A brand that sells farm machinery through dealers wants a crop-spraying drone, and will have it made under contract. Its customers are spraying contractors and large farms whose fields are too wet, steep or tall-grown for a tractor. One or two people bring the machine on a flatbed, set it up by hand, and send it out tank after tank all day. It flies its route by itself, sees obstacles, and reports how much liquid is left.

It works in dust, sun, rain and its own spray of pesticide and liquid fertilizer, and is hosed down every evening. It lands on rough ground, often with liquid still aboard. The brand already sells a battery pack and field charger, and the drone must take that pack. The operator changes it by hand, without tools, at every refill.

This is a mid-priced machine. Cost matters a great deal, but a day lost in the season costs the customer more than a spare part.

| Need | Target or limit |
|---|---|
| Yearly volume | 20,000 |
| Tank and payload | 100 litres, 100 kg |
| Battery pack (given) | 52 V, 41 Ah, 14.7 kg, 344 × 148 × 276 mm; connector 600 A lasting, 1,000 A for 30 s |
| Empty mass with pack | at most 85 kg |
| Load, full tank, in flight and landing | 1.5 g |
| Width ready to fly, over the rotors | at most 3.6 m |
| Packed for the road | at most 1.7 m in length and in width |
| Spray flow | at least 25 L/min |
| Drop size, set from the remote | 60 to 400 µm |
| One charge | sprays a full tank and returns |
| One rotor motor stops, full tank | controlled landing |

The designer's answer:

**Lifting 185 kg inside 3.6 m**

I size everything at the limit: 85 kg empty plus 100 kg of liquid. That is 1,815 N in hover and 2,720 N at 1.5 g.

Four large single rotors are the simplest answer. In 3.6 m they can be 1.76 m across and need 15.8 kW of ideal hover power, the least of all. But when one motor stops, the aircraft is lost. Eight rotors on eight arms survive that, yet in a ring of the same width they shrink to 1.0 m, need 19.7 kW, and bring eight folding joints. Eight rotors in four coaxial pairs need 17.7 kW at 1,575 mm diameter, with four joints. I take the pairs. With the motor axes 1,648 mm apart and leaning 4° inward, the upper discs of neighbouring arms still clear each other by about 50 mm.

With a figure of merit of 0.7, 17.7 kW becomes 25.3 kW at the shafts, or 3.2 kW each. At about 1,880 rpm that is 16 N m. An outer-rotor motor with a 155 × 16 mm stator gives 19 N m lasting and 32 N m for seconds, so it drives the propeller directly, without a reducer. At 1.5 g it needs 24 N m. Wound for 60 rpm/V it makes 0.159 N m/A, so hover takes 101 A in the phases, and the controllers are rated for 120 A lasting. With 10% lost on the way, the pack gives 25.3 kW / 0.9 / 52 V = 540 A, and 990 A at 1.5 g. At 52 V that is just inside its connector's limits, but the spray system and electronics add about 12 A, and a sagging pack draws more.

The blades fold on 10 mm shoulder screws held in both clamp plates. I estimate the pull at 8 kN, so the screw sees 8,000 / (2 × 78.5) = 51 MPa in shear. Carbon blades would be stiffer, but at 320,000 a year and a middle price I mould them in glass-filled nylon. They must then be thick, 12 mm at the root, which is too much for one moulding, so a second moulded panel is bonded into each underside. A bronze bush spreads the pull in the eye.

**Arms that fold and still carry lift**

Each arm carries 680 N at 1.5 g. A hinge at the frame would see 680 × 0.846 = 575 N m at the front arms. Placed 570 mm from the rotors it sees 388 N m, and the motors fold in beside the body. The pivot is vertical, so lift doesn't try to swing the joint open. A 12 mm shoulder bolt stands on one side of the joint. On the other, a steel lever hooks an eccentric pin and pulls the two faces together. A sprung catch holds the lever shut, and a sensor reports it.

The worst plain tube section is the 60 × 2 mm stub where it leaves the root: 680 N × 790 mm / 5,114 mm³ = 105 MPa. Aluminium 6061-T6 yields at about 275 MPa. Carbon would save some 0.7 kg over the four outer tubes, and the missed empty mass may force that. The joints are bonded, with screws through the tubes that set the angles and back up the glue. On the top or bottom of a tube, where bending is highest, such a hole would decide the fatigue life. At the hinge's screws the plain stub sees 680 N × 718 mm / 5,114 mm³ = 95 MPa, and a round hole triples that to some 285 MPa, above the yield. An arm that cracks there drops the aircraft, so the screws sit in the tubes' sides, where bending is near zero. The rear antennas need no hole in a tube either: they stand on top of the cast roots, just behind the stubs' ends. Lift presses the metal together there, with about 680 N × 856 mm / 15,700 mm³ = 37 MPa in the bare sleeve.

Roots, hinge halves and motor mounts are die-cast in A380. They need draft, and some stock where a bore, spigot or face is machined.

**A tank wider than its frame**

The pack drops in from above, just behind the nose, onto a floating socket, with two quarter-turn latches over it. The tank fills the space behind and below. Its belly is 500 mm wide and the side rails stand 400 mm apart, so it can't lift out. A closed cast ring would leave only the way down, with the whole drone lifted off the tank. I use a cast front frame, two extruded rails and a cast rear frame that unbolts, so the tank slides out aft between the legs. It hangs in a groove along each side on four load cells, which weigh the liquid and keep the tank from lifting.

The tank is blow-moulded HDPE with a 3 mm wall, and asks for a generous 24 mm radius where the belly hangs on the narrower tower. Two pumps sit under its sump. Each drives its impeller by magnet through a closed can, so no shaft seal meets the chemicals.

The legs are bent 32 × 2 mm tube. The rear ones rake at 54.5°, so a 680 N landing load pushes the skid aft with 680 / tan 54.5° = 485 N. If the front leg alone held that over its free 0.55 m, it would see about 200 MPa, before the bolt holes are counted. The tee's bolt runs fore and aft, so its hole triples 485 N × 353 mm / 1,331 mm³ = 129 MPa to some 390 MPa, past the yield. Rough ground can double that. Such bolts must turn sideways, and the wall be sized anew.

**Drops of any size**

Nozzles tie drop size to pressure, and a new size means new nozzles. A spinning disc sets it by speed. Two 78 mm discs on folding booms hang 1.85 m apart under the rear rotors, whose wash drives the drops into the crop. At 15,000 rpm the rim runs at 61 m/s, and throwing liquid that fast takes 3.75 kJ/kg. A 120 W motor then manages less than 2 L/min. At 2,500 rpm it handles 15 L/min. Full flow and the finest drops don't go together.

**Wiring, assembly and service**

The pack feeds two copper bars in the front frame. From there a 16 mm² pair and signal leads run inside each arm, clamped beside the hinge, with two loose turns beyond it for folding. The controllers sit in finned, gasketed cases just inboard of the motors. Power leads end in screwed lugs, so a motor or controller comes off without soldering.

The front frame is fitted out first, then the rails with rear roots and load cells, the battery tray, and the legs with the front crossbar. The tank slides in from behind, and the rear frame and rear crossbar close it in. Booms, nose, pack and arms follow.

**Against the brief**

- Volume: the processes suit 20,000 a year. Cost is not costed.
- Tank and payload: 100 litres and 100 kg are the basis of every load above. Lift and the tank's usable volume are to be tested.
- Pack: it drops in and latches by hand, but 6 mm from the tank, whose bulge must be worked out before the fit is met. At 1.5 g its connector carries 990 A for the rotors and 12 A for the rest, 1,002 A of 1,000 A, and a sagging voltage adds more: at 42 V, or 3 V a cell, 1,002 × 52 / 42 = 1,240 A. Heat goes with the square of the current, so that takes 30 / 1.24² = 19.5 s to heat it like 1,000 A in 30 s, while half a g upward gives 15 m/s after only 3 s. That misses the limit: the buyer must allow such peaks, or the rotors must draw less. Such peaks are still to be tested, with the pack's fuse and switch. So is the sag in hover: below (540 + 12) × 52 / 600 = 48 V the connector's lasting limit is passed.
- Empty mass: missed by about 1 kg, by my estimate. The budget is 75 kg. My piece-by-piece estimate is higher, 82.5 kg, partly because of the aluminium tubes and glass-filled blades. That leaves only 2.5 kg for the leads and hoses, which aren't in it. The arms' supply leads take some 10 m × 0.19 kg/m = 1.9 kg, and the motor leads, hoses and small leads about 1.6 kg, which makes 86 kg. Carbon outer tubes would win back 0.7 kg. The rest, and about 1 kg for each millimetre added to the legs' wall, must still be found in the rails and castings, and the whole confirmed on the scale.
- 1.5 g: to be tested. The arms' plain tubes hold, at 105 of 275 MPa; the legs' tee bolts must first be turned and their wall sized anew. Then the screw holes in the arms and the bolt holes in the legs need fatigue and drop tests, and the cast hinges and frames a stress sum. I estimate blade flutter at 3,150 rpm with moist nylon, against 2,300 rpm at 1.5 g and 2,660 rpm beside a stopped motor; hot blades must be worked out.
- Width ready to fly: met, about 3.23 m of 3.6 m with the lean of the lower rotors.
- Packed size: met, about 1.5 m wide and 1.1 m long, of 1.7 m each. The rear arms stop against the folded front ones, which costs width.
- Flow: to be tested; the pumps are sized for 30 L/min together.
- Drop size: to be tested. The finest drops come only at under 4 L/min from both heads, a real limit for the user. If the buyer wants 25 L/min with them, each disc needs 780 W.
- One charge: to be tested. Four minutes at 540 A is 36 Ah of 41, even if the tank never got lighter. With the finest drops it is missed: a tank then takes over 25 minutes, longer than a charge lasts. A question to the buyer: may the finest drops be sprayed from a part-filled tank?
- Motor stopped: to be tested. Its partner must then make the pair's 6.3 kW alone, at about 2,660 rpm. That is at least 23 N m, above the 19 N m it can hold, so the landing must follow at once. Its heating until touchdown must be worked out, and the sag: that speed takes over 44 V.
- Weather, chemicals, hosing: to be tested; the open motors' windings still need a specified coating.
- Set-up, route and obstacles: to be tested; how two people lift 71 kg must be settled.

The other weak spot is service. Taking the tank out means unbolting the rear frame and crossbar. The strainer and drains are therefore reached from below with the tank in place.

design.py (build123d, millimetres) builds the pieces and their assembly, and ends with product, the parts list, where each made piece names the folder of its shop programs. Its other words: bodies: what moves as one, the first standing still; joins: how the copies of a body hold; joints: a tree, each at 0 in the pose drawn; stops: copies that meet at the end of a range; followers: pushed along until they touch; springs: their two ends; cables: drawn only; order: each copy with the way it comes from, and how far; show: about six seconds of the product at work; yearly: how many are made in a year; spec: the ratings, loads, sizes and flows of such a product; drives: what moves each axis; tools: tool points with their payload; balances: it walks, flies, swims or balances. Part 1 of 5:

FILE: design.py
"""Coaxial folding spray drone, 100 litre class. The nose points to -y; left and right are the -x and +x sides."""

import contextlib
import functools
import math
from typing import NamedTuple

from build123d import *


DRAFT, DEEP_DRAFT, STOCK = 1.5, 0.7, 0.5  # degrees on short and on deep walls; machining stock
GASKET_T, GASKET_GAP = 1.5, 1  # closed-cell EPDM gaskets, and the gap that the screws' bosses leave them

# Airframe
MOTOR_XY, ARM_Z = 824, 700  # motor axes from the centre, across and along; height of the arms
FRONT_HEADING, REAR_HEADING = -43.3, 49  # of the right arms, from +x
FRONT_REACH = 846  # motor axis to the arm's pad on the front frame
MOTOR_LEAN, MOTOR_ROLL = 4, 2
ROTOR_ANGLES = [(231, 19), (146, 262), (45, 114), (167, 349)]  # upper and lower rotor of each arm
RAIL_X, RAIL_Y, RAIL_Z = (200, 240), (-185, 285), (632, 728)
RAIL_WALL, RAIL_OUTER_WALL, RAIL_ROOF, RAIL_BAND, RAIL_BAND_TOP = 2.5, 5, 8, 6, 665  # the inner wall has a thick band for screws
FRAME_Y, FRAME_Z, REAR_FRAME_TOP = (-280, -186), (650, 748), 718
HORN_LENGTH, HORN_W, HORN_T, HORN_TOP, HORN_BOLT_Z = (100, 52), (7, 26), 11, 718, (660, 703)  # the front and rear frames' tongues inside the rails
HORN_ROOT_T, HORN_HAUNCH, HORN_WEB = 10, (21, 50), (20, 4)  # a front tongue's root, where it starts to run out and ends, and its web's radius and thickness
HORN_BACKING = [(231, -189), (232.5, -207), (238, -207), (238, -189)]  # the front frame's corner behind a tongue

# Motor: z = 0 is the mount's rim
MOUNT_HALF, MOUNT_FLAT, MOUNT_DIAGONAL, MOUNT_BORE = 50, 53.5, 54.5, 100
SPIGOT_DEPTH, MOTOR_SCREW_Z = 15, 8
BASE_D, BASE_H = 162, 13
STATOR_D, STATOR_BORE, STACK, STACK_Z, SLOTS = 155, 112, 16, 22, 36
RING_BORE, RING_D, RING_H, POLES = 156, 165, 20, 42
BELL_D, BELL_Z, WEB_Z, WEB_TOP, HUB_TOP = 170, 17.5, 45, 49, 76
SHAFT_D, SHAFT_BORE, SHAFT_END, SHAFT_HEAD_D, SHAFT_HEAD_H, SHAFT_NECK = 20, 12, -13, 25, 8, 72.5  # the head is the propeller's pilot
PILOT_PLAY, PILOT_LEAD = 0.02, 0.8
BEARING_D, BEARING_W, BEARING_Z, BEARING_SEAT = 42, 12, (-8, 32), 41.98  # 6004-2RS in N7 seats
CLIP_GROOVE, CLIP_SLOT, CLIP_T = 19, 1.3, 1.2  # DIN 471
LEAD_R, LEAD_ANGLES, LEAD_END = 35, (164, 180, 196), -20
DISH_DRAIN, DISH_DRAIN_D = (-61.5, 0, 1.6), 5  # the dish under the winding drains on its low side, over the arm
FAN_D, FAN_VANES, FAN_SLOT, FAN_RING_T, FAN_SCREW_R = 178, 28, 5, 3, 76

# Propeller
ROTOR_D, BLADE_PIVOT, BLADE_Z, BLADE_CONE = 1575, 60, 90, 2.7
ROOT_D, ROOT_T, WASHER_T, BLADE_SPRING = 48, 12, 1, 1  # a disc spring sets each blade's friction
BLADE_BUSH, BUSH_BOND = (10.03, 16, 10), 0.05  # ISO 4379 with its E6 bore, and its glue line at the thinnest
CLAMP_W, CLAMP_T, CLAMP_SCREW = 50, 5, 15
BOLT_SEAT_D, BOLT_SEAT_DEPTH = 10, 5  # the blade bolt's ISO 7379 shoulder stands in a bored seat of the inner clamp, so that its neck carries no pull
CLAMP_BOSS_D, CLAMP_BOSS_H, CAP_WAY_D = 18, 10, 18.5  # the bosses for its thread, and their ways through the fan cap
# from the pivot: station, leading edge, chord, thickness, twist
BLADE_ROWS = [(8, 20, 40, 10.4, 0), (40, 20, 40, 10.4, 1.5), (70, 22, 51, 11, 9), (100, 26, 76, 10.6, 15), (135, 29, 98, 10, 18), (190, 29, 96, 9.8, 16), (260, 27, 88, 9.6, 13.5),
              (390, 24, 72, 8.6, 10.5), (540, 19, 54, 6.4, 8), (660, 14, 40, 4.2, 6.5), (ROTOR_D / 2 - BLADE_PIVOT, 8, 29, 2.4, 6)]
BLADE_SECTION = {0: 0, 0.04: 0.55, 0.14: 0.92, 0.3: 1, 0.5: 0.82, 0.75: 0.42, 1: 0}  # thickness along the chord; stiff in torsion and heavy forward, against flutter
BLADE_FOLD = 127
PANEL_RIM, PANEL_PART, PANEL_BOSS_D, PANEL_LIFT, PANEL_BOND = 3.5, 0.68, 40, 0.2, 0.15  # the panel in the underside: from the leading edge to a part of the chord; its glue line
PANEL_ROWS = [*[(*row[:3], 0, 0) for row in BLADE_ROWS[:2]], *BLADE_ROWS[2:9]]  # flat in the root; it ends where the blade is thin enough for one moulding

# Arm: x = 0 is the motor's axis
TUBE_D, STUB_D, TUBE_WALL, TUBE_PORT, GLUE = 55, 60, 2, 25, 0.1
SOCKET_D, SOCKET_END, SOCKET_FLOOR, TUBE_KEY = 64, 112, 58, 92
CONTROLLER_X, CONTROLLER_L, CONTROLLER_H, CONTROLLER_SCREW = -204, 176, 96, (75, 36)
SADDLE_Y, CASE_FLOOR, CASE_BACK, FIN_TOP, SHROUD_Y = 34, 60.5, 63, 72, 38
ESC_BOARD, ESC_BOARD_X, ESC_BOARD_Y, ESC_SCREW, ESC_LEG = (68, 87), 35, 57.5, (30, 39.5), 22.4
ESC_SUPPLY, ESC_PHASES, ESC_CAN = [(-24, -13), (24, -13)], [(4.4 + ESC_LEG * k, 14.4) for k in (-1, 0, 1)], (0, -39.4)  # terminals and plug
TERMINAL, TERMINAL_PIN, LINK_EDGE, LINK_NOTCH = (12, 7), 4.44, -6.5, (6, -35)  # the link board lies on both boards' supply terminals
PHASE_D, PHASE_PITCH = 6, 3.9  # 10 mm2 leads, and the radius on which three of them pass a seal
FLANGE, FLANGE_T, FLANGE_BOLT, SLEEVE_D, PAD_WALL = 88, 8, 32, 68.6, 7.6
STUB_END, SLEEVE_END, STUB_KEY, ROOT_ANTENNA = 842, 790, 803, 856  # the rear link antennas stand on the roots, behind the stubs
REAR_PLATE, REAR_BOSS, REAR_GUSSET = ((-93, 80), (-62, 26), 7), 9, 10
REAR_BOLTS = [(s * u, v) for u, v in ((71, 12), (50, -50)) for s in (1, -1)]  # the lower pair, which the lift pulls on, lies by the rail's floor

# Hinge: x = 0 is the joint's face, and the arm folds toward +y
HINGE_X, HINGE_SPIGOT = -570, 56
INNER_WALL, OUTER_WALL = 4, 5.5  # the outer half's short flare takes the thicker wall
INNER_BORE, OUTER_BORE = [(4, -6)], [(7, -6), (6.6, 3), (3.7, 20)]  # the spigot's wall, and how far from its shoulder
INNER_ROWS = [(0, 72, 82, 16), (-2.5, 72, 82, 16), (-35, 70, 78, 18), (-62, 67, 72, 22), (-90, 62.5, 64, 28), (-120, 60.4, 60.4, 30)]  # station, width, height, corner
OUTER_ROWS = [(0, 72, 82, 16), (2.5, 72, 82, 16), (22, 70.6, 79, 17), (36, 60.4, 60.4, 30)]
PIVOT_Y, KNUCKLE_R, INNER_LUG, OUTER_LUG = 50, 13, (16, 25), (26.25, 35)
LEVER_PIN, LOCK_PIN, CATCH_PIN, LEVER_T = (20, -46), (-16, -46), (-104, -37.5), 7
LOCK_CAM, LOCK_THROW, LOCK_JOURNALS = 10, 0.5, (12, 6)  # the lock pin is an eccentric bolt, which sets the lock's preload
HINGE_RIB, HINGE_RIB_Y = [(0, 44, 2), (-35, 43, 1.5), (-62, 39.5, 1.2), (-88, 31, 0.9)], 11  # station, crest and half width of the ribs above and below
CHEEK = (4, 12.5)  # the ribs on each side of the lever
SPRING_X, SPRING_Y, SENSOR_X, SENSOR_Y = -115, (-29, -43), -66, -39.8
INNER_KEY, OUTER_KEY, KEY_PLAY = -148, 76, 0.1  # screws through the tubes clock the bonded halves, and back up the glue
COLLAR_X, COLLAR_W, COLLAR_SCREW, COLLAR_EAR = 50, 22, 42, 6
FOLD, LEVER_OPEN, CATCH_OPEN = 141.5, 60.5, 25.5

# Landing gear: drawn in the plane of a loop, along y and up the legs
SKID_X, SKID_Z, LEG_SPLAY, LEG_D, LEG_WALL, BEND_R = 362.5, 19, 13.3, 32, 2, 64
FRONT_CORNER, REAR_CORNER, FRONT_RAKE, REAR_RAKE = -340, 500, 80.5, 54.5
ARCH, ARCH_H, ARCH_RAMP = (-198, 292), 50, 30
FRONT_LEG_TOP, REAR_LEG_TOP, LEG_SOCKET_DEPTH, LEG_BOLT = 612, 574, 72, 42
FIN_BOLT_V, FIN_BOLT_Y, TAB_T, FIN_T = 612, ((-170, -135), (38, 112)), 8, 8
BAR_D, BAR_WALL, FRONT_BAR_V, REAR_BAR_V, BAR_GAP, BAR_SPIGOT = 25, 1.5, 386, 284, 26, 36
BUMPER_X, BUMPER_L, BUMPER_SCREW = 124, 54, (18, 20)
FOOT_L, FOOT_Y, GUARD_V = 44, (-240, 352), 260
TOE_ARC, TOE_WALL, TOE_BAND, TOE_RIM = 84, 3, 12, 66  # the guards on the skids' front bends

# Booms and atomizers
BOOM_PIVOT_X, BOOM_HEADING, BOOM_REACH, BOOM_START, BOOM_WALL, BOOM_FOLD = 383, 29, 611, 72, 1, 117
TONGUE_R, TONGUE_T, DETENT_R, FORK_R, FORK_H, KNUCKLE_END, PLUNGER_Z = 22, 9, 15, 14.7, 13, 114, 20
ATOMIZER_LEAN, ATOMIZER_Z, VALVE_X = 6, -18, -128
# from the atomizer's axis: station, half width, underside, crown
HEAD_ROWS = [(-232, 16, -20, 16), (-200, 18, -23, 17), (-185, 19, -22, 20), (-156, 23, -18, 36), (-128, 24, -18, 39), (-100, 24, -18, 38), (-30, 22, -21.1, 17), (4, 21, -17.5, 6), (22, 16, -15.6, -2)]
HEAD_WALL, HEAD_SCREWS, HEAD_TUBE, HEAD_KEY = 2.2, [(-186, 9), (-154, -6), (-100, -6), (-34, -8)], -196, -214
ATOMIZER_D, ATOMIZER_RING_D, GUARD_D, DISC_D, ATOMIZER_SCREW_R = 54, 58, 84, 78, 22
ATOMIZER_SEAMS, GUARD_ROOF, GUARD_RIM, DISC_Z, FEED = (-16, -27), -45.7, -57, -62, (-46, -31.2, -11.5, -52)

# Tank and pumps
TANK_WALL, TANK_PARTING, TANK_FRONT, TANK_TOP, TANK_FLOOR, SUMP_Z = 3, 200, -256, 752, 226, 122
TANK_BLEND = 24  # where the belly hangs on the tower, and the sump on the belly
NECK_D, NECK_TOP, LID_D, LID_H = 200, 772, 240, 22
SHOULDER_Z, GROOVE_X, GROOVE_H, CELL_Y = 682, 158, 36, (24, 150)  # the load cells' shoes are captive in a groove on each side
PLUG_D, PUMP_PLUG = 7, 13  # the sealed plugs of the pumps, valves and atomizers
PUMP_AT, VOLUTE, PUMP_FLANGE, PUMP_SCREW, PUMP_END = (0, 172, 92), (68, 92), 58, 24, 148

# Nose, battery and lamp
NOSE_TIP, NOSE_SEAM, COVER_WALL, DECK_Z = (-407, 712), 751, 2.5, 790
NOSE_POSTS = [(118, 682, 40), (60, 657, 80)]  # x, z and length of the posts that carry the nose cover
RADAR_Y, RADOME_D, RADOME_TOP, RADAR_TOP = -292, (124, 109), 940, 964
GNSS_AT, LIDAR_AT = (169, -207), (-181, -307, 700)
MODULE, MODULE_AT, MODULE_SCREW = (96, 74, 35), (55, 706), (41, 30)
MODULE_BOARD, MODULE_BOARD_SCREW, MODULE_BOARD_Y = (70, 66), (30.5, 28.5), 29.5
# A socket for each lead
AVIONICS_PLUGS = {"12 V": (-29, -4), "front left lock": (31, -5), "rear left lock": (31, -14), "rear right": (20, -29), "rear left": (11, -29), "laser scanner": (1, -29), "chin sensor": (-9.5, -29),
                  "backup 12 V": (-29, -15), "receiver": (-31, 7), "battery": (-17.5, 29), "radio": (1, 29), "front left": (20, 29), "rear right lock": (31, 13), "front right lock": (31, 4),
                  "inertial unit": (-20, -29), "compass": (-31, 17.5), "spray": (-8.5, 29), "radar": (10.5, 29), "front right": (29, 29)}
SPRAY_PLUGS = {"52 V": (-2.5, 10), "CAN": (31, 13), "flow meter": (31, 3), "left front cell": (31, -7), "right front cell": (31, -17), "left rear cell": (20, -29), "right rear cell": (10, -29),
               "left valve": (-30.5, 5), "right valve": (-30.5, 14), "left pump": (-21, 28), "right pump": (-7, 28), "left disc": (7, 28), "right disc": (21, 28)}
POWER_PLUGS = {"spray": (8, -10), "avionics": (53, -9), "radio": (93, -9), "backup": (81, -9), "radar": (-31, -9), "lamp": (-71, -9)}
POWER_BOARD, POWER_BOARD_AT, POWER_FUSES = (210, 66), (0, -238, 660), [(-10, 11), (2.4, 3)]
POWER_BOARD_SCREWS = [(100, 28), (100, -28), (-100, 28), (-100, -28), (-15, 3), (17, 3)]  # the middle two take the push on the fuses
BUS_BAR, BUS_Y, BUS_SCREWS, BUS_HOLE, BUS_FEET, BUS_FOOT_HOLE = (184, 16, 6), 24, (-80, -50, 0, 50, 80), 6, (-61, -27, 27, 61), 4.3  # the lugs' screws, and those that hold a bar on the board
BUS_POST_H, BUS_POST_FLATS, BUS_POST_THREAD, BUS_POST_HOLE = 7, 8, 5.5, 4.8  # each bar's outer feet are insulating standoffs on the frame's floor, so that the board doesn't carry it
BATTERY_X, BATTERY_Y, BATTERY_Z = 172, (-176, -28), (532, 802)
TRAY_Y, TRAY_T, TRAY_BOLT_Z = (-158, -46), 2, 645
LATCH_X, LATCH_Y, LATCH_FINGER = 216, (-108, 20), 54
LATCH_STOP, LATCH_BALL_R, LATCH_DIMPLE, LATCH_CLICK = 12.4, 18, 3.5, 0.7  # a pin ends the quarter turn, and a ball clicks in at each end
BRACKET_W, BRACKET_T, BRACKET_BEND, BRACKET_SCREW, BRACKET_LEGS = 76, 2.5, 30, 26, (10, 18, 132)
LAMP_AT, GIMBAL_AT, GIMBAL_REACH = 27, 104, 38
GROMMETS = {"Small grommet": (12, 9, 3), "Lid grommet": (20, 15, 3), "Wall grommet": (25, 21, 5), "Rail grommet": (20, 17, 5), "Mount grommet": (16, 13, 5.5), "Chin grommet": (8, 4, 4.5),
            "Cell grommet": (8, 5, 6), "Front arm grommet": (25, 21, 7.5), "Rear arm grommet": (25, 21, 5), "Belly grommet": (12, 6, 3), "Compass grommet": (6, 3, 3)}  # hole, bore and panel
PHASE_SEAL, PHASE_BEAD = (16, 0, 2.4), 0.45  # its bead is squeezed in the hole


# ---------------------------------------------------------------- features

X, Y, Z = Vector(1, 0, 0), Vector(0, 1, 0), Vector(0, 0, 1)
CUT, KEEP, ASIDE = Mode.SUBTRACT, Mode.INTERSECT, Mode.PRIVATE
BOTH = (1, -1)
ACROSS_Y = Plane((0, 0, 0), x_dir=X, z_dir=-Y)  # sketched in x and z; its height runs to -y
ACROSS_X = Plane.YZ  # sketched in y and z; its height runs to +x


def tan(degrees):
    return math.tan(math.radians(degrees))


def polar(r, degrees, z=0):
    return Vector(r * math.cos(math.radians(degrees)), r * math.sin(math.radians(degrees)), z)


def around(count, first=0):
    return [first + 360 * k / count for k in range(count)]


def corners(x, y):
    return [(x, y), (-x, y), (-x, -y), (x, -y)]


def oblong(w, h, r=0, at=(0, 0)):
    return [(at[0] + x, at[1] + y, r) for x, y in corners(w / 2, h / 2)]


def span(x0, x1, y0, y1, r=0):
    return [(x0, y0, r), (x1, y0, r), (x1, y1, r), (x0, y1, r)]


def both_sides(half, axis=0):
    """An outline from its half, mirrored in x (axis 0) or in y (axis 1)."""
    return [*half, *[tuple(-v if k == axis else v for k, v in enumerate(p)) for p in half[::-1] if p[axis]]]


def turned_by(points, degrees):
    return [(*tuple(Vector(*p[:2]).rotate(Axis.Z, degrees))[:2], *p[2:]) for p in points]


def outline(points, plane=Plane.XY, height=0, inset=0):
    """A sketch through (u, v) or (u, v, corner radius), moved in by inset."""
    if sum(a[0] * b[1] - b[0] * a[1] for a, b in zip(points, [*points[1:], points[0]])) < 0:
        points = points[::-1]
    spots, path = [Vector(p[0], p[1], height) for p in points], []
    for k, p in enumerate(points):
        come, go = (spots[k] - spots[k - 1]).normalized(), (spots[(k + 1) % len(spots)] - spots[k]).normalized()
        corner, turn = spots[k] + Z.cross(come + go) * (inset / (1 + come.dot(go))), math.atan2(come.cross(go).Z, come.dot(go))
        if len(p) > 2 and p[2]:
            r = max(p[2] - inset * math.copysign(1, turn), 0.2)
            reach, bulge = r * math.tan(abs(turn) / 2), r / math.cos(turn / 2) - r
            path.append((corner - come * reach, corner + (go - come).normalized() * bulge, corner + go * reach))
        else:
            path.append((corner,))
    edges = []
    for here, there in zip(path, [*path[1:], path[0]]):
        edges += [Edge.make_three_point_arc(*here)] if len(here) > 1 else []
        edges += [Edge.make_line(here[-1], there[0])] if (here[-1] - there[0]).length > 1e-6 else []
    return Face(Wire(edges)).transform_shape(plane.reverse_transform)


def pad(points, start, end, draft=DRAFT, plane=Plane.XY, mode=Mode.ADD, inset=0):
    """Extrudes an outline from start to end, narrowing by the draft."""
    if not draft:
        return extrude(outline(points, plane, start, inset), amount=end - start, dir=plane.z_dir, mode=mode)
    return loft([outline(points, plane, start, inset), outline(points, plane, end, inset + abs(end - start) * tan(draft))], ruled=True, mode=mode)


def stacked(layers, plane=Plane.XY, mode=Mode.ADD):
    """Lofts through (outline, height) or (outline, height, inset)."""
    return loft([outline(points, plane, *rest) for points, *rest in layers], ruled=True, mode=mode)


def through_axis(plane):
    return Plane(plane.origin, x_dir=plane.x_dir, z_dir=-plane.y_dir)


def lathe(profile, mode=Mode.ADD, at=Plane.XY):
    """Revolves (radius, height) points about the z of a plane."""
    return revolve(outline(profile, through_axis(at)), Axis(at.origin, at.z_dir), mode=mode)


def rib(points, start, end, draft=DRAFT, plane=Plane.XY):
    """A drafted solid, for patterns."""
    return Solid.make_loft([outline(points, plane, h, abs(h - start) * tan(draft)).outer_wire() for h in (start, end)], ruled=True)


def peg(at, along, d, length, draft=DRAFT):
    """A round boss or core pin, d across at its foot."""
    plane = Plane(Vector(at), z_dir=Vector(along))
    return Solid.make_cone(d / 2, d / 2 - length * tan(draft), length, plane) if draft else Solid.make_cylinder(d / 2, length, plane)


def brick(x0, x1, y0, y1, z0, z1):
    return Solid.make_box(abs(x1 - x0), abs(y1 - y0), abs(z1 - z0), Plane((min(x0, x1), min(y0, y1), min(z0, z1))))


class Drilled(NamedTuple):
    """A machined hole. d: its finished size, or the thread's; thread: the tapped depth."""

    at: Vector
    along: Vector
    d: float
    depth: float
    thread: float = 0
    reamed: bool = False
    fine: float = 0


PITCH = {3: 0.5, 4: 0.7, 5: 0.8, 6: 1, 8: 1.25, 10: 1.5, 12: 1.75}
CLEAR = {3: 3.4, 4: 4.5, 5: 5.5, 6: 6.6, 8: 9}


def tapped(at, along, d, length):
    return Drilled(Vector(at), Vector(along), d, length + 3 * PITCH[d], thread=length)


def drill(holes):
    tools = []
    for h in holes:
        r, plane = (h.d - (h.fine or PITCH[h.d]) if h.thread else h.d) / 2, Plane(Plane(Vector(h.at), z_dir=Vector(h.along)).location * Rot(0, 0, 20))
        mouth = [(h.d / 2, -1), (h.d / 2, h.thread), (r, h.thread)] if h.thread else [(r, -1)]
        tools.append(Solid.revolve(outline([(0, -1), *mouth, (r, h.depth), (0, h.depth + 0.6 * r)], through_axis(plane)), 360, Axis(plane.origin, plane.z_dir)))
    add(tools, mode=CUT)


def faceted(facets, radius=0, wall=0):
    """The solid behind facets (a point, the outward normal), its edges rounded by radius, less a wall all over."""
    block = brick(-900, 900, -900, 900, -300, 1500)
    for point, normal in facets:
        normal = Vector(normal).normalized()
        block = block.split(Plane(Vector(point) - normal * (radius or wall), z_dir=normal), keep=Keep.BOTTOM)
    return block.offset_3d([], radius - wall, kind=Kind.ARC) if radius else block


def paired(facets):
    """Facets with their mirror images in x."""
    return [*facets, *[((-p[0], *p[1:]), (-n[0], *n[1:])) for p, n in facets if n[0]]]


def make_gasket(outside, window, holes=()):
    with BuildPart() as gasket:
        pad(outside, 0, GASKET_T, 0)
        pad(window, 0, GASKET_T, 0, mode=CUT)
        for at, d in holes:
            add(peg((*at, 0), Z, d, GASKET_T, 0), mode=CUT)
    return gasket.part


def rod_between(a, b, d):
    return peg(a, Vector(b) - Vector(a), d, (Vector(b) - Vector(a)).length, 0)


# ---------------------------------------------------------------- motors and propellers

CAP_Z = WEB_TOP + 2 * FAN_SLOT + FAN_RING_T
CAP_SEAT = CAP_Z + 3
CLAMP_GAP = ROOT_T + 2 * WASHER_T + BLADE_SPRING
HUB_SCREWS = corners(CLAMP_SCREW, CLAMP_SCREW)
BASE_HOLES = [tapped(polar(MOUNT_BORE / 2, a, -MOTOR_SCREW_Z), polar(-1, a), 6, 13) for a in around(4, 45)]
BELL_HOLES = [*[tapped((x, y, HUB_TOP), -Z, 6, 15) for x, y in HUB_SCREWS],
              *[tapped(polar(FAN_SCREW_R, a, WEB_TOP), -Z, 3, 5.2) for a in around(4)]]
BEARING_TOP = BEARING_Z[1] + BEARING_W
RING_TOP = STACK_Z + (STACK + RING_H) / 2


def make_motor_base(machined=True):
    spigot, seat, bore, rim, s = MOUNT_BORE / 2 - 0.05, STATOR_BORE / 2 - 0.05, BEARING_D / 2, BASE_D / 2, STOCK
    with BuildPart() as base:
        lathe([(bore - s, BEARING_Z[0]), (24.3, BEARING_Z[0]), (24.7, -s, 1), (46.6, -s, 1), (47.3, -SPIGOT_DEPTH), (spigot + 0.3, -SPIGOT_DEPTH), (spigot + 0.7, -s), (58, -s),
               (rim + 0.3, 6, 2), (rim + s, BASE_H), (rim - 1.8, BASE_H), (rim - 2.1, 7.7), (58.2, 2.1, 1), (57.8, STACK_Z + s), (seat + 0.7, STACK_Z + s), (seat + 0.3, STACK_Z + STACK),
               (54.4, STACK_Z + STACK), (53.9, 2, 1), (24.7, 2, 1), (23.9, BEARING_TOP), (bore - 0.3, BEARING_TOP), (bore - 0.8, BEARING_Z[1] + s), (19.4, BEARING_Z[1] + s), (19, BASE_H),
               (19.3, BEARING_Z[0] + BEARING_W - s), (bore - 1, BEARING_Z[0] + BEARING_W - s)])
        add([rib(turned_by(span(22.5, 55.5, -1.4, 1.4), a), 1, 22, 1) for a in around(6, 30)])
        add([rib(turned_by([(49, -4.7), (49, 4.7), (39.5, 4.7, 3), (39.5, -4.7, 3)], a), 1, -SPIGOT_DEPTH, 1) for a in around(4, 45)])  # lugs for the side screws
        add([*[peg(polar(LEAD_R, a, 3), -Z, 6.4, 5, 3) for a in LEAD_ANGLES], *[peg(polar(35, a, 3), -Z, 14, 5, 3) for a in (0, 112, 248)]], mode=CUT)  # leads; drains
        add([peg(DISH_DRAIN, Z * way, DISH_DRAIN_D, 3, -3) for way in BOTH], mode=CUT)
        if machined:
            lathe([(spigot, -20), (90, -20), (90, 20), (rim, 20), (rim, 0), (spigot, 0)], CUT)
            lathe([(seat, STACK_Z), (60, STACK_Z), (60, 40), (seat, 40)], CUT)
            add([peg((0, 0, BEARING_Z[0] + BEARING_W), -Z, BEARING_SEAT, 14, 0), peg((0, 0, BEARING_Z[1]), Z, BEARING_SEAT, 14, 0)], mode=CUT)
            drill(BASE_HOLES)
    return base.part


def make_motor_bell(machined=True):
    skirt, seat, rim, s = BELL_D / 2, RING_D / 2 + 0.05, FAN_D / 2 - 0.5, STOCK
    with BuildPart() as bell:
        lathe([(9.2, WEB_Z), (9.3, BEARING_TOP - s), (12.9, BEARING_TOP - s), (13.2, WEB_Z), (80.7, WEB_Z, 1), (81, RING_TOP - s), (seat - 0.8, RING_TOP - s), (seat - 0.3, BELL_Z),
               (skirt - 0.5, BELL_Z), (skirt, WEB_Z, 1), (rim + s, WEB_Z), (rim + 0.3, WEB_TOP), (71, WEB_TOP), (69, WEB_TOP - 1.6), (15.2, WEB_TOP - 1.6, 1),
               (14.7, HUB_TOP + s), (9.7, HUB_TOP + s)])
        spoke = rib(span(13, 70, -1.6, 1.6), WEB_Z + 1, 62, 1).split(Plane((70, 0, WEB_TOP - 0.5), z_dir=(14, 0, 46)), keep=Keep.BOTTOM)
        add([*[peg((x, y, WEB_Z + 1), Z, 13.4, HUB_TOP + s - WEB_Z - 1, 1) for x, y in HUB_SCREWS], *[spoke.rotate(Axis.Z, a) for a in around(8)]])
        add([rib(turned_by(span(12.5, 21, -5.4, 5.4), a), WEB_Z + 1, HUB_TOP + s, 1) for a in around(4, 45)])
        add([*[peg(polar(52, a, WEB_TOP), -Z, 30, 5, 3) for a in around(8, 22.5)], *[peg((x, y, WEB_Z), Z, 7.4, 14) for x, y in HUB_SCREWS],
             *[peg((x, y, HUB_TOP + s), -Z, 4.5, 13) for x, y in HUB_SCREWS]], mode=CUT)
        if machined:
            add([peg((0, 0, RING_TOP), -Z, 2 * seat, 30, 0), peg((0, 0, 40), Z, SHAFT_D - 0.04, 40, 0), peg((0, 0, BEARING_TOP), -Z, 30, 2, 0),
                 peg((0, 0, HUB_TOP), Z, 60, 2, 0), peg((0, 0, SHAFT_NECK), Z, SHAFT_HEAD_D + 0.4, 5, 0)], mode=CUT)
            lathe([(rim, 40), (95, 40), (95, 52), (rim, 52)], CUT)
            drill(BELL_HOLES)
    return bell.part


def make_motor_shaft():
    r, groove, top, pilot = SHAFT_D / 2, BEARING_Z[0], SHAFT_NECK + SHAFT_HEAD_H, (SHAFT_HEAD_D - PILOT_PLAY) / 2
    with BuildPart() as shaft:
        lathe([(SHAFT_BORE / 2, SHAFT_END), (r - 0.8, SHAFT_END), (r, SHAFT_END + 0.8), (r, groove - CLIP_SLOT), (CLIP_GROOVE / 2, groove - CLIP_SLOT), (CLIP_GROOVE / 2, groove),
               (r, groove), (r, SHAFT_NECK - 2), (r - 0.4, SHAFT_NECK - 2), (r - 0.4, SHAFT_NECK), (pilot, SHAFT_NECK), (pilot, top - PILOT_LEAD), (pilot - PILOT_LEAD, top), (SHAFT_BORE / 2, top)])
    return shaft.part


def make_stator():
    """Laminated stack with its T-shaped teeth."""
    tooth = [(60, -2.6), (75, -2.6), (75.3, -5.2), (STATOR_D / 2 - 0.2, -5.3), (STATOR_D / 2 - 0.2, 5.3), (75.3, 5.2), (75, 2.6), (60, 2.6)]
    with BuildPart() as stack:
        pad([p for a in around(SLOTS) for p in turned_by(tooth, a)], STACK_Z, STACK_Z + STACK, 0)
        add(peg((0, 0, 0), Z, STATOR_BORE, 50, 0), mode=CUT)
    return stack.part


def make_winding():
    """The coils' heads, the star ring and the three phase leads."""
    top = STACK_Z + STACK
    with BuildPart() as winding:
        coil = rib(span(62, 74.4, -5, 5), STACK_Z - 5, top + 5, 0) - brick(61, 75, -2.6, 2.6, STACK_Z, top)
        lead = rib([(61, top + 0.6), (61, top + 4.4), (LEAD_R - 2, top + 4.4), (LEAD_R - 2, LEAD_END), (LEAD_R + 2, LEAD_END), (LEAD_R + 2, top + 0.6)], -2, 2, 0, ACROSS_Y)
        lathe([(60.5, top + 0.4), (62.6, top + 0.4), (62.6, top + 4.6), (60.5, top + 4.6)])
        add([*[coil.rotate(Axis.Z, a) for a in around(SLOTS)], *[lead.rotate(Axis.Z, a) for a in LEAD_ANGLES]])
    return winding.part


def make_magnet_ring():
    magnet = [(80.5, -5.2), (RING_BORE / 2, -5.1), (RING_BORE / 2, 5.1), (80.5, 5.2)]
    with BuildPart() as ring:
        add(peg((0, 0, RING_TOP), -Z, RING_D, RING_H, 0))
        pad([p for a in around(POLES) for p in turned_by(magnet, a)], RING_TOP - RING_H, RING_TOP, 0, mode=CUT)
    return ring.part


def make_fan_ring():
    mid, rim = WEB_TOP + FAN_SLOT, FAN_D / 2
    with BuildPart() as fan:
        lathe([(71, mid), (rim, mid), (rim - 0.1, mid + FAN_RING_T), (71.1, mid + FAN_RING_T)])
        vanes = [turned_by(span(72 if k % 7 else 78, rim - 0.4, -1.5, 1.5), a) for k, a in enumerate(around(FAN_VANES))]
        for start, end in ((mid + 0.5, WEB_TOP), (mid + 0.5, CAP_Z)):
            add([*[rib(v, start, end) for v in vanes], *[peg(polar(FAN_SCREW_R, a, start), Z * (end - start), 8, abs(end - start)) for a in around(4)]])
        add([peg(polar(FAN_SCREW_R, a, CAP_Z), -Z, 3.7, CAP_Z - WEB_TOP, 0.6) for a in around(4)], mode=CUT)
    return fan.part


def cap_ways():
    return [peg((s * BLADE_PIVOT, 0, CAP_Z + 1), Z, CAP_WAY_D, 9, -3) for s in BOTH]


def make_fan_cap():
    rim = FAN_D / 2
    with BuildPart() as cap:
        lathe([(rim, CAP_Z), (rim - 0.1, CAP_Z + 3.4, 1.5), (70, CAP_Z + 4.2, 30), (52, CAP_Z + 8, 30), (29.6, CAP_Z + 8.6), (29.5, CAP_Z + 6.4), (51.8, CAP_Z + 5.8, 28), (70, CAP_Z + 1.9), (71, CAP_Z)])
        add([peg(polar(FAN_SCREW_R, a, CAP_SEAT), Z, 7, 4, -3) for a in around(4)], mode=CUT)
        add([peg(polar(FAN_SCREW_R, a, CAP_Z), Z, CLEAR[3], 4, -1) for a in around(4)], mode=CUT)
        add(cap_ways(), mode=CUT)
    return cap.part


CLAMP_FACE = BLADE_Z - ROOT_T / 2 - WASHER_T
BOLT_SEAT, CLAMP_BOSS_END = CLAMP_FACE - BOLT_SEAT_DEPTH, HUB_TOP - CLAMP_BOSS_H
CLAMP_PLAN = both_sides([(26, CLAMP_W / 2, 20), (BLADE_PIVOT + 19, 18.5, 17), (BLADE_PIVOT + 19, -18.5, 17), (26, -CLAMP_W / 2, 20)][::-1], 0)
INNER_CLAMP_HOLES = [*[tapped((s * BLADE_PIVOT, 0, BOLT_SEAT), -Z, 8, 15) for s in (1, -1)], *[Drilled((x, y, CLAMP_FACE), -Z, CLEAR[6], 9) for x, y in HUB_SCREWS],
                     Drilled((0, 0, CLAMP_FACE), -Z, SHAFT_HEAD_D, 9, reamed=True)]
CLAMP_TOP = CLAMP_FACE + CLAMP_GAP + CLAMP_T
OUTER_CLAMP_HOLES = [*[Drilled((s * BLADE_PIVOT, 0, CLAMP_TOP), -Z, 10.05, 9, reamed=True) for s in (1, -1)], *[Drilled((x, y, CLAMP_TOP), -Z, CLEAR[6], 22) for x, y in HUB_SCREWS]]


def make_inner_clamp(machined=True):
    with BuildPart() as clamp:
        pad(CLAMP_PLAN, CLAMP_FACE, HUB_TOP, 5)
        add([peg((s * BLADE_PIVOT, 0, HUB_TOP + 1), -Z, CLAMP_BOSS_D, CLAMP_BOSS_H + 1, 5) for s in (1, -1)])
        if machined:
            add([peg((s * BLADE_PIVOT, 0, BOLT_SEAT), Z, BOLT_SEAT_D, BOLT_SEAT_DEPTH, 0) for s in BOTH], mode=CUT)
            drill(INNER_CLAMP_HOLES)
    return clamp.part


def make_outer_clamp(machined=True):
    with BuildPart() as clamp:
        pad(CLAMP_PLAN, CLAMP_TOP - CLAMP_T, CLAMP_TOP, 5)
        for s in (1, -1):
            pad(oblong(2 * CLAMP_SCREW + 14, 14, 6.5, (0, s * CLAMP_SCREW)), CLAMP_TOP - CLAMP_T, CLAMP_FACE, 5)  # posts that space the plates and stop the blades
        if machined:
            drill(OUTER_CLAMP_HOLES)
    return clamp.part


def blade_point(row, part, lift):
    """A point at a part of the chord from the leading edge, lifted off the chord line."""
    x, lead, chord, _, twist = row
    y = lead - part * chord
    return Vector(x, y, max(x - 40, 0) * tan(BLADE_CONE) + y * tan(twist) + lift)


def blade_section(row):
    land = 0.5
    camber = min(row[0] / 135, 1) * 0.25
    sides = [[blade_point(row, p, side * (land + (row[3] * (0.5 + side * camber) - land) * f)) for p, f in BLADE_SECTION.items()] for side in (1, -1)]
    curves = [Edge.make_spline(s, parameters=[p ** 0.7 for p in BLADE_SECTION]) for s in sides]
    return Face(Wire([curves[0], Edge.make_line(sides[0][-1], sides[1][-1]), curves[1], Edge.make_line(sides[1][0], sides[0][0])]))


def blade_body():
    loft([blade_section(row) for row in BLADE_ROWS])
    lathe([(0, -ROOT_T / 2), (ROOT_D / 2 - 0.3, -ROOT_T / 2), (ROOT_D / 2, 0), (ROOT_D / 2 - 0.3, ROOT_T / 2), (0, ROOT_T / 2)])
    add(brick(-ROOT_D / 2 - 0.2, 2 - ROOT_D / 2, -3.2, 3.2, -2.4, 2.4))  # the gate's land
    eye = BLADE_BUSH[1] / 2 + BUSH_BOND
    lathe([(0, -7), (eye + 0.1, -7), (eye, 0), (eye + 0.1, 7), (0, 7)], CUT)


def bond_point(row, y):
    """A point of the face between the blade and its panel, halfway through the thickest place."""
    x, lead, chord, thick, _ = row
    return blade_point(row, (lead - y) / chord, PANEL_LIFT * thick * min(x / 135, 1))


def under_bond(gap):
    rows = [(-100, *PANEL_ROWS[0][1:]), *PANEL_ROWS[1:], BLADE_ROWS[len(PANEL_ROWS)]]
    lines = [[bond_point(row, y) - Z * gap for y in (-90, 70)] for row in rows]
    return Solid.make_loft([Wire.make_polygon([a, b, (b.X, b.Y, -100), (a.X, a.Y, -100)]) for a, b in lines], ruled=True)


def panel_room(play, draft):
    """The panel's keyhole plan, through the whole blade; a draft above 0 widens it upward."""
    walls, r, reach = [], PANEL_BOSS_D / 2 + play, 12
    for row in PANEL_ROWS:
        front, back = [bond_point(row, y) + X * play * (row is PANEL_ROWS[-1]) for y in (row[1] - PANEL_RIM + play, row[1] - PANEL_PART * row[2] - play)]
        walls.append(Wire.make_polygon([p + (0, s * h * tan(draft), h) for p, s, h in ((front, 1, -reach), (front, 1, reach), (back, -1, reach), (back, -1, -reach))]))
    return Solid.make_loft(walls, ruled=True) + peg(-Z * reach, Z, 2 * (r - reach * tan(draft)), 2 * reach, -draft)


def panel_recess():
    return panel_room(PANEL_BOND, -1) & under_bond(0)


def make_blade(hand=1, recessed=True):
    """hand 1 turns anticlockwise seen from above. Too thick for one moulding, it has a panel bonded into its underside."""
    with BuildPart() as blade:
        blade_body()
        if recessed:
            add(panel_recess(), mode=CUT)
        if hand < 0:
            mirror(about=Plane.XZ, mode=Mode.REPLACE)
    return blade.part


def make_blade_panel(hand=1, trimmed=True):
    """Bonded over its whole back with epoxy. Its boss lies in the root and on the pivot's bush, so that both pieces carry the 8 kN there"""
    with BuildPart() as panel:
        blade_body()
        add(panel_room(0, 1), mode=KEEP)
        if trimmed:
            add(under_bond(PANEL_BOND), mode=KEEP)
        if hand < 0:
            mirror(about=Plane.XZ, mode=Mode.REPLACE)
    return panel.part


SOCKET = Plane((0, 0, 0), x_dir=Y, z_dir=(-X).rotate(Axis.Y, MOTOR_LEAN))  # its z runs inboard along the arm
WINDOW, COVER_SCREW_Z, PHASE_Z = (26, 48), 32, 18.5
MOUNT_CORE = [(0, 0), (45.5, 0), (49.85, MOUNT_HALF + 1), (0, MOUNT_HALF + 1)]
SOCKET_CORE = [(0, 30), (25, 30), (25.5, SOCKET_FLOOR + STOCK), (26.5, SOCKET_FLOOR + STOCK), (27.3, SOCKET_END + 1), (0, SOCKET_END + 1)]
MOUNT_SCREWS = [(polar(MOUNT_DIAGONAL, a, s * (MOUNT_HALF - MOTOR_SCREW_Z)), polar(-1, a)) for s in BOTH for a in around(4, 45)]
COVER_SCREWS = [(Vector(0, side * MOUNT_FLAT, s * COVER_SCREW_Z), -Y * side) for side in BOTH for s in BOTH]
MOUNT_KEY = (SOCKET.from_local_coords((-SOCKET_D / 2, 0, TUBE_KEY)), SOCKET.x_dir)  # in the side, where lift doesn't bend the tube
MOUNT_HOLES = [*[Drilled(p, way, CLEAR[6], 7) for p, way in MOUNT_SCREWS], *[tapped(p, way, 3, 7.5) for p, way in COVER_SCREWS], tapped(*MOUNT_KEY, 4, 7),
               *[Drilled(polar(MOUNT_DIAGONAL - 3, a, s * PHASE_Z), polar(-1, a), GROMMETS["Mount grommet"][0], 9) for a in (135, 225) for s in BOTH]]


def mount_plan(waist):
    flat, diagonal = MOUNT_FLAT - waist, (MOUNT_DIAGONAL - waist) * math.sqrt(2)
    quarter = [(flat, diagonal - flat, 16), (diagonal - MOUNT_FLAT, MOUNT_FLAT, 12)]
    return both_sides([(flat + 0.7, 0), *both_sides(quarter), (-flat - 0.7, 0)], 1)


def make_motor_mount(machined=True):
    bore, tube = MOUNT_BORE / 2, TUBE_D / 2 + GLUE
    with BuildPart() as mount:
        stacked([(mount_plan(waist), z) for waist, z in ((0, -MOUNT_HALF), (0, -36), (3, -28.5), (3, 28.5), (0, 36), (0, MOUNT_HALF))])
        lathe([(0, 30), (SOCKET_D / 2, 30), (SOCKET_D / 2, SOCKET_END, 1), (0, SOCKET_END)], at=SOCKET)
        lathe([*MOUNT_CORE[1:], *[(r, -z) for r, z in MOUNT_CORE[:1:-1]]], CUT)
        lathe(SOCKET_CORE, CUT, SOCKET)
        add([rib(oblong(*WINDOW, 8), side * 55, side * 42, 3, ACROSS_Y) for side in BOTH], mode=CUT)
        if machined:
            add([*[peg((0, 0, s * (MOUNT_HALF - SPIGOT_DEPTH - 0.5)), Z * s, 2 * bore, 20, 0) for s in BOTH], peg(SOCKET.z_dir * SOCKET_FLOOR, SOCKET.z_dir, 2 * tube, 60, 0)], mode=CUT)
            drill(MOUNT_HOLES)
    return mount.part


def make_mount_cover():
    with BuildPart() as cover:
        pad(oblong(38, 2 * COVER_SCREW_Z + 12, 6), 0, 2.5, 10)
        pad(oblong(34, 52, 7), 2.5, 6, 35)
        pad(oblong(29, 47, 5), 0, 3.8, 35, mode=CUT)
        add([peg((0, s * COVER_SCREW_Z, 3), -Z, 3.6, 4) for s in BOTH], mode=CUT)
    return cover.part


# ---------------------------------------------------------------- speed controllers: z runs aft from the tube's axis

CONTROLLER_PLAN = oblong(CONTROLLER_L, CONTROLLER_H, 10)
CONTROLLER_SCREWS = corners(*CONTROLLER_SCREW)
ESC_SCREWS = [(s * ESC_BOARD_X + x, y) for s in BOTH for x, y in corners(*ESC_SCREW)[::2]]
PHASE_OUTLETS = [Vector(CONTROLLER_L / 2, y, 44.5) for y in (0, -22)]  # of the outer and the inner board
PHASE_WAYS = [polar(PHASE_PITCH, a) for a in (60, 300, 180)]  # across a seal: along the case's y, and its z
CASE_RIM, LINK_Y = SADDLE_Y + GASKET_GAP, ESC_BOARD_Y - 1.6 - TERMINAL[1]
CASE_GASKET = (oblong(CONTROLLER_L - 1.8, CONTROLLER_H - 1.8, 9.1), oblong(CONTROLLER_L - 10, CONTROLLER_H - 10, 5))
LINK_TERMINALS = [(s * ESC_BOARD_X + x, y) for s in (-1, 1) for x, y in ESC_SUPPLY]  # plus, minus, plus, minus; the arm's leads come to the middle two
LINK_PLAN = both_sides([(ESC_BOARD_X - LINK_NOTCH[0], -ESC_BOARD[1] / 2), (ESC_BOARD_X - LINK_NOTCH[0], LINK_NOTCH[1], 1), (ESC_BOARD_X + LINK_NOTCH[0], LINK_NOTCH[1], 1),
                        (ESC_BOARD_X + LINK_NOTCH[0], -ESC_BOARD[1] / 2), (ESC_BOARD_X + ESC_BOARD[0] / 2, -ESC_BOARD[1] / 2), (ESC_BOARD_X + ESC_BOARD[0] / 2, LINK_EDGE)])
CASE_HOLES = [*[tapped((x, y, SADDLE_Y), Z, 5, 13) for x, y in CONTROLLER_SCREWS], *[tapped((x, y, ESC_BOARD_Y), Z, 3, 7.5) for x, y in ESC_SCREWS],
              *[Drilled(p, -X, PHASE_SEAL[0], 5) for p in PHASE_OUTLETS]]


def tube_room():
    return peg((-120, 0, 0), X, TUBE_D - 0.08, 240, 0)


def make_controller_case(machined=True):
    with BuildPart() as case:
        pad(CONTROLLER_PLAN, CASE_RIM, CASE_BACK, inset=0.9)
        pad(CONTROLLER_PLAN, CASE_RIM, CASE_FLOOR, inset=3.2, mode=CUT)
        add([*[peg((x, y, CASE_FLOOR + 1), -Z, 9.9, CASE_FLOOR + 1 - SADDLE_Y, 1) for x, y in CONTROLLER_SCREWS],
             *[rib(span(x - 2.4, x + 2.4, y, math.copysign(46, y)), CASE_FLOOR + 1, CASE_RIM, 1) for x, y in CONTROLLER_SCREWS],
             *[peg((x, y, CASE_FLOOR + 1), -Z, 7, CASE_FLOOR + 1 - ESC_BOARD_Y) for x, y in ESC_SCREWS], *[peg((x, y, CASE_BACK - 1), Z, 7.5, 7) for x, y in ESC_SCREWS]])
        add([rib(span(-78, 78, y - 1.2, y + 1.2), CASE_BACK - 1, FIN_TOP, 2) for y in range(-28, 29, 7)])
        if machined:
            drill(CASE_HOLES)
    return case.part


def make_controller_saddle():
    with BuildPart() as saddle:
        pad(CONTROLLER_PLAN, 0.5, SADDLE_Y)
        pad(CONTROLLER_PLAN, 0.5, SADDLE_Y - 2.4, inset=2.4, mode=CUT)
        add([*[peg((x, y, SADDLE_Y - 1), -Z, 10.6, SADDLE_Y - 1, 0.6) for x, y in CONTROLLER_SCREWS],
             *[rib(span(x - 1.3, x + 1.3, -46.5, 46.5), SADDLE_Y - 1, 0.5, 0.6) for x in (-62, 62)]])
        add(tube_room(), mode=CUT)
        add(peg((0, 0, SADDLE_Y - 1), -Z, TUBE_PORT - 0.1, 11, 0.6))  # keys it to the tube, and guards the cables
        add([peg((0, 0, SADDLE_Y + 1), -Z, TUBE_PORT - 3.6, 14, 0.6), *[peg((x, y, SADDLE_Y), -Z, 6.2, SADDLE_Y + 1, 0.6) for x, y in CONTROLLER_SCREWS]], mode=CUT)
    return saddle.part


def shroud_skin(wall=0.0):
    return stacked([(CONTROLLER_PLAN, 0.5 - wall, wall), (CONTROLLER_PLAN, 10 - wall / 3, wall + 0.6), (oblong(150, 44, 10), SHROUD_Y - wall, wall / 2)], mode=ASIDE)


def make_controller_shroud():
    """The faceted half on the forward side, with its two prongs."""
    with BuildPart() as shroud:
        add(shroud_skin())
        with BuildPart(mode=ASIDE) as room:
            add(shroud_skin(2.4))
            add([*[peg((x, y, SHROUD_Y), -Z, 14, SHROUD_Y - 0.5, 0.6) for x, y in CONTROLLER_SCREWS], *[rib(span(x - 1.3, x + 1.3, -47, 47), SHROUD_Y, 0.5, 0.6) for x in (-62, 62)],
                 brick(-95, 95, -55, 55, -5, 0.5)], mode=CUT)
        add(room.part, mode=CUT)
        add([stacked([(span(-66, -44, s * 40, s * 44.4, 2), 12), (span(-63, -53, s * 41.2, s * 43.4, 1), 80)], mode=ASIDE) for s in BOTH])
        add([rib(span(x - 2.5, x + 2.5, s * 25, s * 39, 2), SHROUD_Y, 11, 1) for x in range(-28, 45, 14) for s in BOTH], mode=CUT)  # vents
        add([peg((x, y, 1), -Z, 10.4, 1) for x, y in CONTROLLER_SCREWS])  # they meet the saddle's bosses
        add([tube_room(), *[peg((x, y, 5), Z, 9.2, 34, -0.6) for x, y in CONTROLLER_SCREWS], *[peg((x, y, 5), -Z, 5.7, 6, 1) for x, y in CONTROLLER_SCREWS]], mode=CUT)
    return shroud.part


def board_blank(plan, holes):
    """holes: (their places, their diameter)."""
    with BuildPart() as board:
        pad(plan, 0, 1.6, 0)
        add([peg((x, y, 0), Z, d, 2, 0) for places, d in holes for x, y in places], mode=CUT)
    return board.part


# ---------------------------------------------------------------- arm tubes and roots

TUBE_LENGTH = -HINGE_X - OUTER_ROWS[-1][0] - SOCKET_FLOOR
STUB_START = -HINGE_X - INNER_ROWS[-1][0]
MOUNT_KEY_WAYS = [Z.rotate(Axis.X, a) for a in (90 - MOTOR_ROLL, 270 + MOTOR_ROLL)]  # they set the rotors' cant: one on the right, the other, turned over, on the left

TUBE_HOLES = [*[Drilled(way * TUBE_D / 2 - X * TUBE_KEY, -way, 4 + KEY_PLAY, 5) for way in MOUNT_KEY_WAYS], Drilled((CONTROLLER_X, TUBE_D / 2, 0), -Y, TUBE_PORT, 9),
              Drilled((HINGE_X + OUTER_KEY, TUBE_D / 2, 0), -Y, 5 + KEY_PLAY, TUBE_D + 1)]
STUB_HOLES = [Drilled((x, s * STUB_D / 2, 0), -Y * s, d + KEY_PLAY, 5) for x, d in ((-STUB_KEY, 4), (HINGE_X + INNER_KEY, 5)) for s in BOTH]


def drilled_tube(d, wall, start, length, holes):
    with BuildPart() as tube:
        with BuildSketch(Plane.YZ.offset(start)):
            Circle(d / 2)
            Circle(d / 2 - wall, mode=CUT)
        extrude(amount=length)
        if holes:
            drill(holes)
    return tube.part


def make_arm_tube():
    return drilled_tube(TUBE_D, TUBE_WALL, -SOCKET_FLOOR - TUBE_LENGTH, TUBE_LENGTH, TUBE_HOLES)


def make_arm_stub():
    return drilled_tube(STUB_D, TUBE_WALL, -STUB_END, STUB_END - STUB_START, STUB_HOLES)


REAR_REACH = (MOTOR_XY - RAIL_X[1]) / math.cos(math.radians(REAR_HEADING))
RAIL_FACE = Plane((-REAR_REACH, 0, 0), x_dir=polar(1, 90 - REAR_HEADING), z_dir=polar(1, -REAR_HEADING))  # the right rail's side, seen from its rear arm
KEY_SEAT, ANTENNA_SEAT = [SLEEVE_D / 2 + (x - SLEEVE_END) * tan(DEEP_DRAFT) for x in (STUB_KEY, ROOT_ANTENNA)]
FRONT_ROOT_HOLES = [*[Drilled((FLANGE_T - FRONT_REACH, y, z), -X, CLEAR[8], FLANGE_T + 1) for y, z in corners(FLANGE_BOLT, FLANGE_BOLT)], tapped((-STUB_KEY, KEY_SEAT, 0), -Y, 4, 6.5)]


def rear_root_holes(side):
    return [*[tapped(RAIL_FACE.from_local_coords((u, side * v, 0)), RAIL_FACE.z_dir, 8, REAR_BOSS + 3) for u, v in REAR_BOLTS], tapped((-STUB_KEY, -KEY_SEAT, 0), Y, 4, 6.5), tapped((-ROOT_ANTENNA, 0, side * ANTENNA_SEAT), -Z * side, 4, 6.5)]


def stub_sleeve(back):
    lathe([(0, -SLEEVE_END), (SLEEVE_D / 2, -SLEEVE_END, 1), (SLEEVE_D / 2 + (back - SLEEVE_END) * tan(DEEP_DRAFT), -back), (0, -back)], at=ACROSS_X)


def stub_socket(machined):
    r = STUB_D / 2 + GLUE
    lathe([(0, 1 - SLEEVE_END), (r - 0.3, 1 - SLEEVE_END), (r - 1.1, STOCK - STUB_END), (25.4, STOCK - STUB_END), (25, -STUB_END - 6), (0, -STUB_END - 6)], CUT, ACROSS_X)
    if machined:
        add(peg((-STUB_END, 0, 0), X, 2 * r, 60, 0), mode=CUT)


def make_front_root(machined=True):
    with BuildPart() as root:
        pad(oblong(FLANGE, FLANGE, 12), -FRONT_REACH, FLANGE_T - FRONT_REACH, 3, ACROSS_X)
        stub_sleeve(FRONT_REACH - 1)
        stub_socket(machined)
        if machined:
            drill(FRONT_ROOT_HOLES)
    return root.part


def make_rear_root(side=1, machined=True):
    """The left one is the right one's mirror image, turned over."""
    ((front, back), (low, top), thick), slant = REAR_PLATE, tan(REAR_HEADING)
    with BuildPart() as root:
        stub_sleeve(REAR_REACH + 50)
        for y in (-REAR_GUSSET, REAR_GUSSET):  # from the lower bolts to the sleeve
            foot = y * slant - REAR_REACH
            stacked([(span(y - 2.4, y + 2.4, low + 2, -28), foot - 4), (span(y - 1.8, y + 1.8, low + 4, -28), foot + 16), (span(y - 1.1, y + 1.1, -31.5, -28), foot + 66)], ACROSS_X)
        split(bisect_by=RAIL_FACE, keep=Keep.TOP)
        plate = [(front, -10, 8), (-72, low, 10), (52, low, 10), (back, -10, 10), (back, top, 8), (44, top, 4), (32, 37, 8), (-55, 37, 20), (front, 22, 6)]  # its nose slopes under the tank's latch
        stacked([([(u + w * slant, v, r) for u, v, r in plate], w, w / 45) for w in (0, thick)], RAIL_FACE)
        for u, v in REAR_BOLTS:
            stacked([(oblong(16, 15, 7.2, (u + (w - REAR_BOSS + 1) * slant, v)), w, (w - thick) / 20) for w in (thick - 1, REAR_BOSS)], RAIL_FACE)
        for s, end in zip(BOTH, (back, front)):
            stacked([(span(s * 50 + w * slant, far + w * slant, -5.8, -2), w, (w - thick) / 30) for w, far in ((thick - 1, end - s * 2), (20, s * 58))], RAIL_FACE)
        lathe([(0, -STUB_END - 2), (29.9, -STUB_END - 2), (31.1, -REAR_REACH - 50), (0, -REAR_REACH - 50)], CUT, ACROSS_X)
        stub_socket(machined)
        if machined:
            drill(rear_root_holes(1))
        if side < 0:
            mirror(about=Plane.XY, mode=Mode.REPLACE)
    return root.part


# ---------------------------------------------------------------- arm hinge and lock


def hinge_body(rows, wall, bore, spigot_d, machined):
    """The flared shell, with a spigot that is bonded into the tube."""
    end, way = rows[-1][0], math.copysign(1, rows[-1][0])
    r, tip = spigot_d / 2, end + way * HINGE_SPIGOT
    lathe([(0, end - way), (r + 1.1, end - way), (r + 0.3, tip - way), (r - 0.7, tip), (0, tip)], at=ACROSS_X)
    room = [(oblong(w, h, c), x, wall) for x, w, h, c in rows[:-1]]
    stacked([*room, (oblong(*rows[-1][1:]), end - way * wall, wall - 0.3)], ACROSS_X, CUT)
    lathe([(0, end + way * bore[0][1]), *[(r - t, end + way * x) for t, x in bore], (r - 3.1, tip), (0, tip)], CUT, ACROSS_X)
    if machined:
        lathe([(r, end), (40, end), (40, tip), (r, tip)], CUT, ACROSS_X)


def hinge_plates(points, faces, draft=DEEP_DRAFT):
    """A pair of plates, above and below the axis, which thin away from the joint's face."""
    (low, high), (x0, x1) = faces, (min(p[0] for p in points) - 1, max(p[0] for p in points) + 1)
    stations = [x0, *[0] * (x0 < -2 and x1 > 2), x1]
    flanks = [*[(x, low + abs(x) * tan(draft)) for x in stations], *[(x, high - abs(x) * tan(draft)) for x in stations[::-1]]]
    plate = Solid.extrude(outline(points, height=low - 1), Z * (high - low + 2)) & Solid.extrude(outline(flanks, ACROSS_Y, -100), -Y * 200)
    return [plate, plate.mirror(Plane.XY)]


def knuckle(way, heel):
    """The outline of a lug: round the pivot, and back along its own half."""
    k = KNUCKLE_R
    tip = [(k, PIVOT_Y + 6.6, 11), (7, PIVOT_Y + 12.4), (0, PIVOT_Y + 18.3)] if heel else [(k, PIVOT_Y + k, k), (0, PIVOT_Y + k), (-6, PIVOT_Y + k - 0.4, 10)]
    back = [(-74, 29), (-74, 20)] if heel else [(-33, 26), (-33, 18)]
    return [(-way * x, *rest) for x, *rest in [(0, 20), (0, PIVOT_Y - k), (k, PIVOT_Y - k, k - 0.01), *tip, *back]]


def key_holes(x, tube_d):
    return [tapped((x, s * (tube_d / 2 - TUBE_WALL - GLUE), 0), -Y * s, 5, 6.5) for s in BOTH]


INNER_KEYS, OUTER_KEYS = key_holes(INNER_KEY, STUB_D), key_holes(OUTER_KEY, TUBE_D)
LOCK_AXIS, LOCK_DRAFT = Vector(LOCK_PIN) + Y * LOCK_THROW, (-LOCK_PIN[0] - 5) * tan(DEEP_DRAFT)
INNER_HINGE_HOLES = [Drilled((0, PIVOT_Y, INNER_LUG[1]), -Z, 14, 2 * INNER_LUG[1] + 2, reamed=True),
                     *[Drilled(LOCK_AXIS + Z * s * CHEEK[1], -Z * s, d, CHEEK[1] - 1.5, reamed=True) for s, d in zip(BOTH, LOCK_JOURNALS)],
                     Drilled((*CATCH_PIN, CHEEK[1]), -Z, 4, 2 * CHEEK[1] + 1, reamed=True), tapped((SENSOR_X, -33.3, 0), Y, 6, 6.5), Drilled((SPRING_X, -31, 0), Y, 5.4, 31 + SPRING_Y[0]), *INNER_KEYS]
OUTER_HINGE_HOLES = [Drilled((0, PIVOT_Y, OUTER_LUG[1]), -Z, 12, 2 * OUTER_LUG[1] + 2, reamed=True), Drilled((*LEVER_PIN, CHEEK[1]), -Z, 8, 2 * CHEEK[1] + 2, reamed=True), *OUTER_KEYS]
LEVER_HOLES = [Drilled((*LEVER_PIN, LEVER_T / 2), -Z, 8.2, LEVER_T + 2)]  # the play outlasts hardening, and the eccentric pin takes it up


def make_inner_hinge(machined=True):
    with BuildPart() as half:
        stacked([(oblong(w, h, c), x) for x, w, h, c in INNER_ROWS], ACROSS_X)
        add([*hinge_plates(knuckle(-1, True), INNER_LUG), *hinge_plates([(0, -22), (0, -58), (-27, -57.5, 10), (-44, -44.5, 20), (-119, -43, 4), (-119, -22)], CHEEK)])
        for y, z in corners(HINGE_RIB_Y, 1):
            stacked([(span(y - half_w, y + half_w, z * 28, z * crest), x) for x, crest, half_w in HINGE_RIB], ACROSS_X)
        hinge_body(INNER_ROWS, INNER_WALL, INNER_BORE, STUB_D - 2 * TUBE_WALL - 2 * GLUE, machined)
        if machined:
            drill(INNER_HINGE_HOLES)
    return half.part


def make_outer_hinge(machined=True):
    with BuildPart() as half:
        stacked([(oblong(w, h, c), x) for x, w, h, c in OUTER_ROWS], ACROSS_X)
        add([*hinge_plates(knuckle(1, False), OUTER_LUG), *hinge_plates([(0, -22), (0, -58), (30, -57.4, 9), (34, -22)], CHEEK)])
        hinge_body(OUTER_ROWS, OUTER_WALL, OUTER_BORE, TUBE_D - 2 * TUBE_WALL - 2 * GLUE, machined)
        if machined:
            drill(OUTER_HINGE_HOLES)
    return half.part


def make_lock_lever(machined=True):
    """Its slot's straight flank draws the lock pin in as the lever shuts, and carries 3.3 kN at full thrust."""
    (x, y), r = LOCK_PIN, LOCK_CAM / 2
    plan = [(36.5, -49, 2), (35.5, -54, 2), (20, -56, 10), (-24, -61, 20), (-107, -49.5, 1), (-107, -43.5, 1), (-75, -42, 20), (-32, -38, 10), (x - r, -38, 1.5), (x - r, y - r, r - 0.2),
            (x + r + 0.6, y - r, r - 0.2), (x + r + 3, -38, 1.5), (26, -38, 8)]
    grip = [(-40, -59.4, 1), (-94, -51.8, 1), (-94, -48.4, 1), (-40, -55.8, 1)]
    with BuildPart() as lever:
        stacked([(plan, -LEVER_T / 2, 0.12), (plan, 0), (plan, LEVER_T / 2, 0.12)])
        stacked([(grip, -15, 0.4), (grip, 0), (grip, 15, 0.4)])
        if machined:
            drill(LEVER_HOLES)
    return lever.part
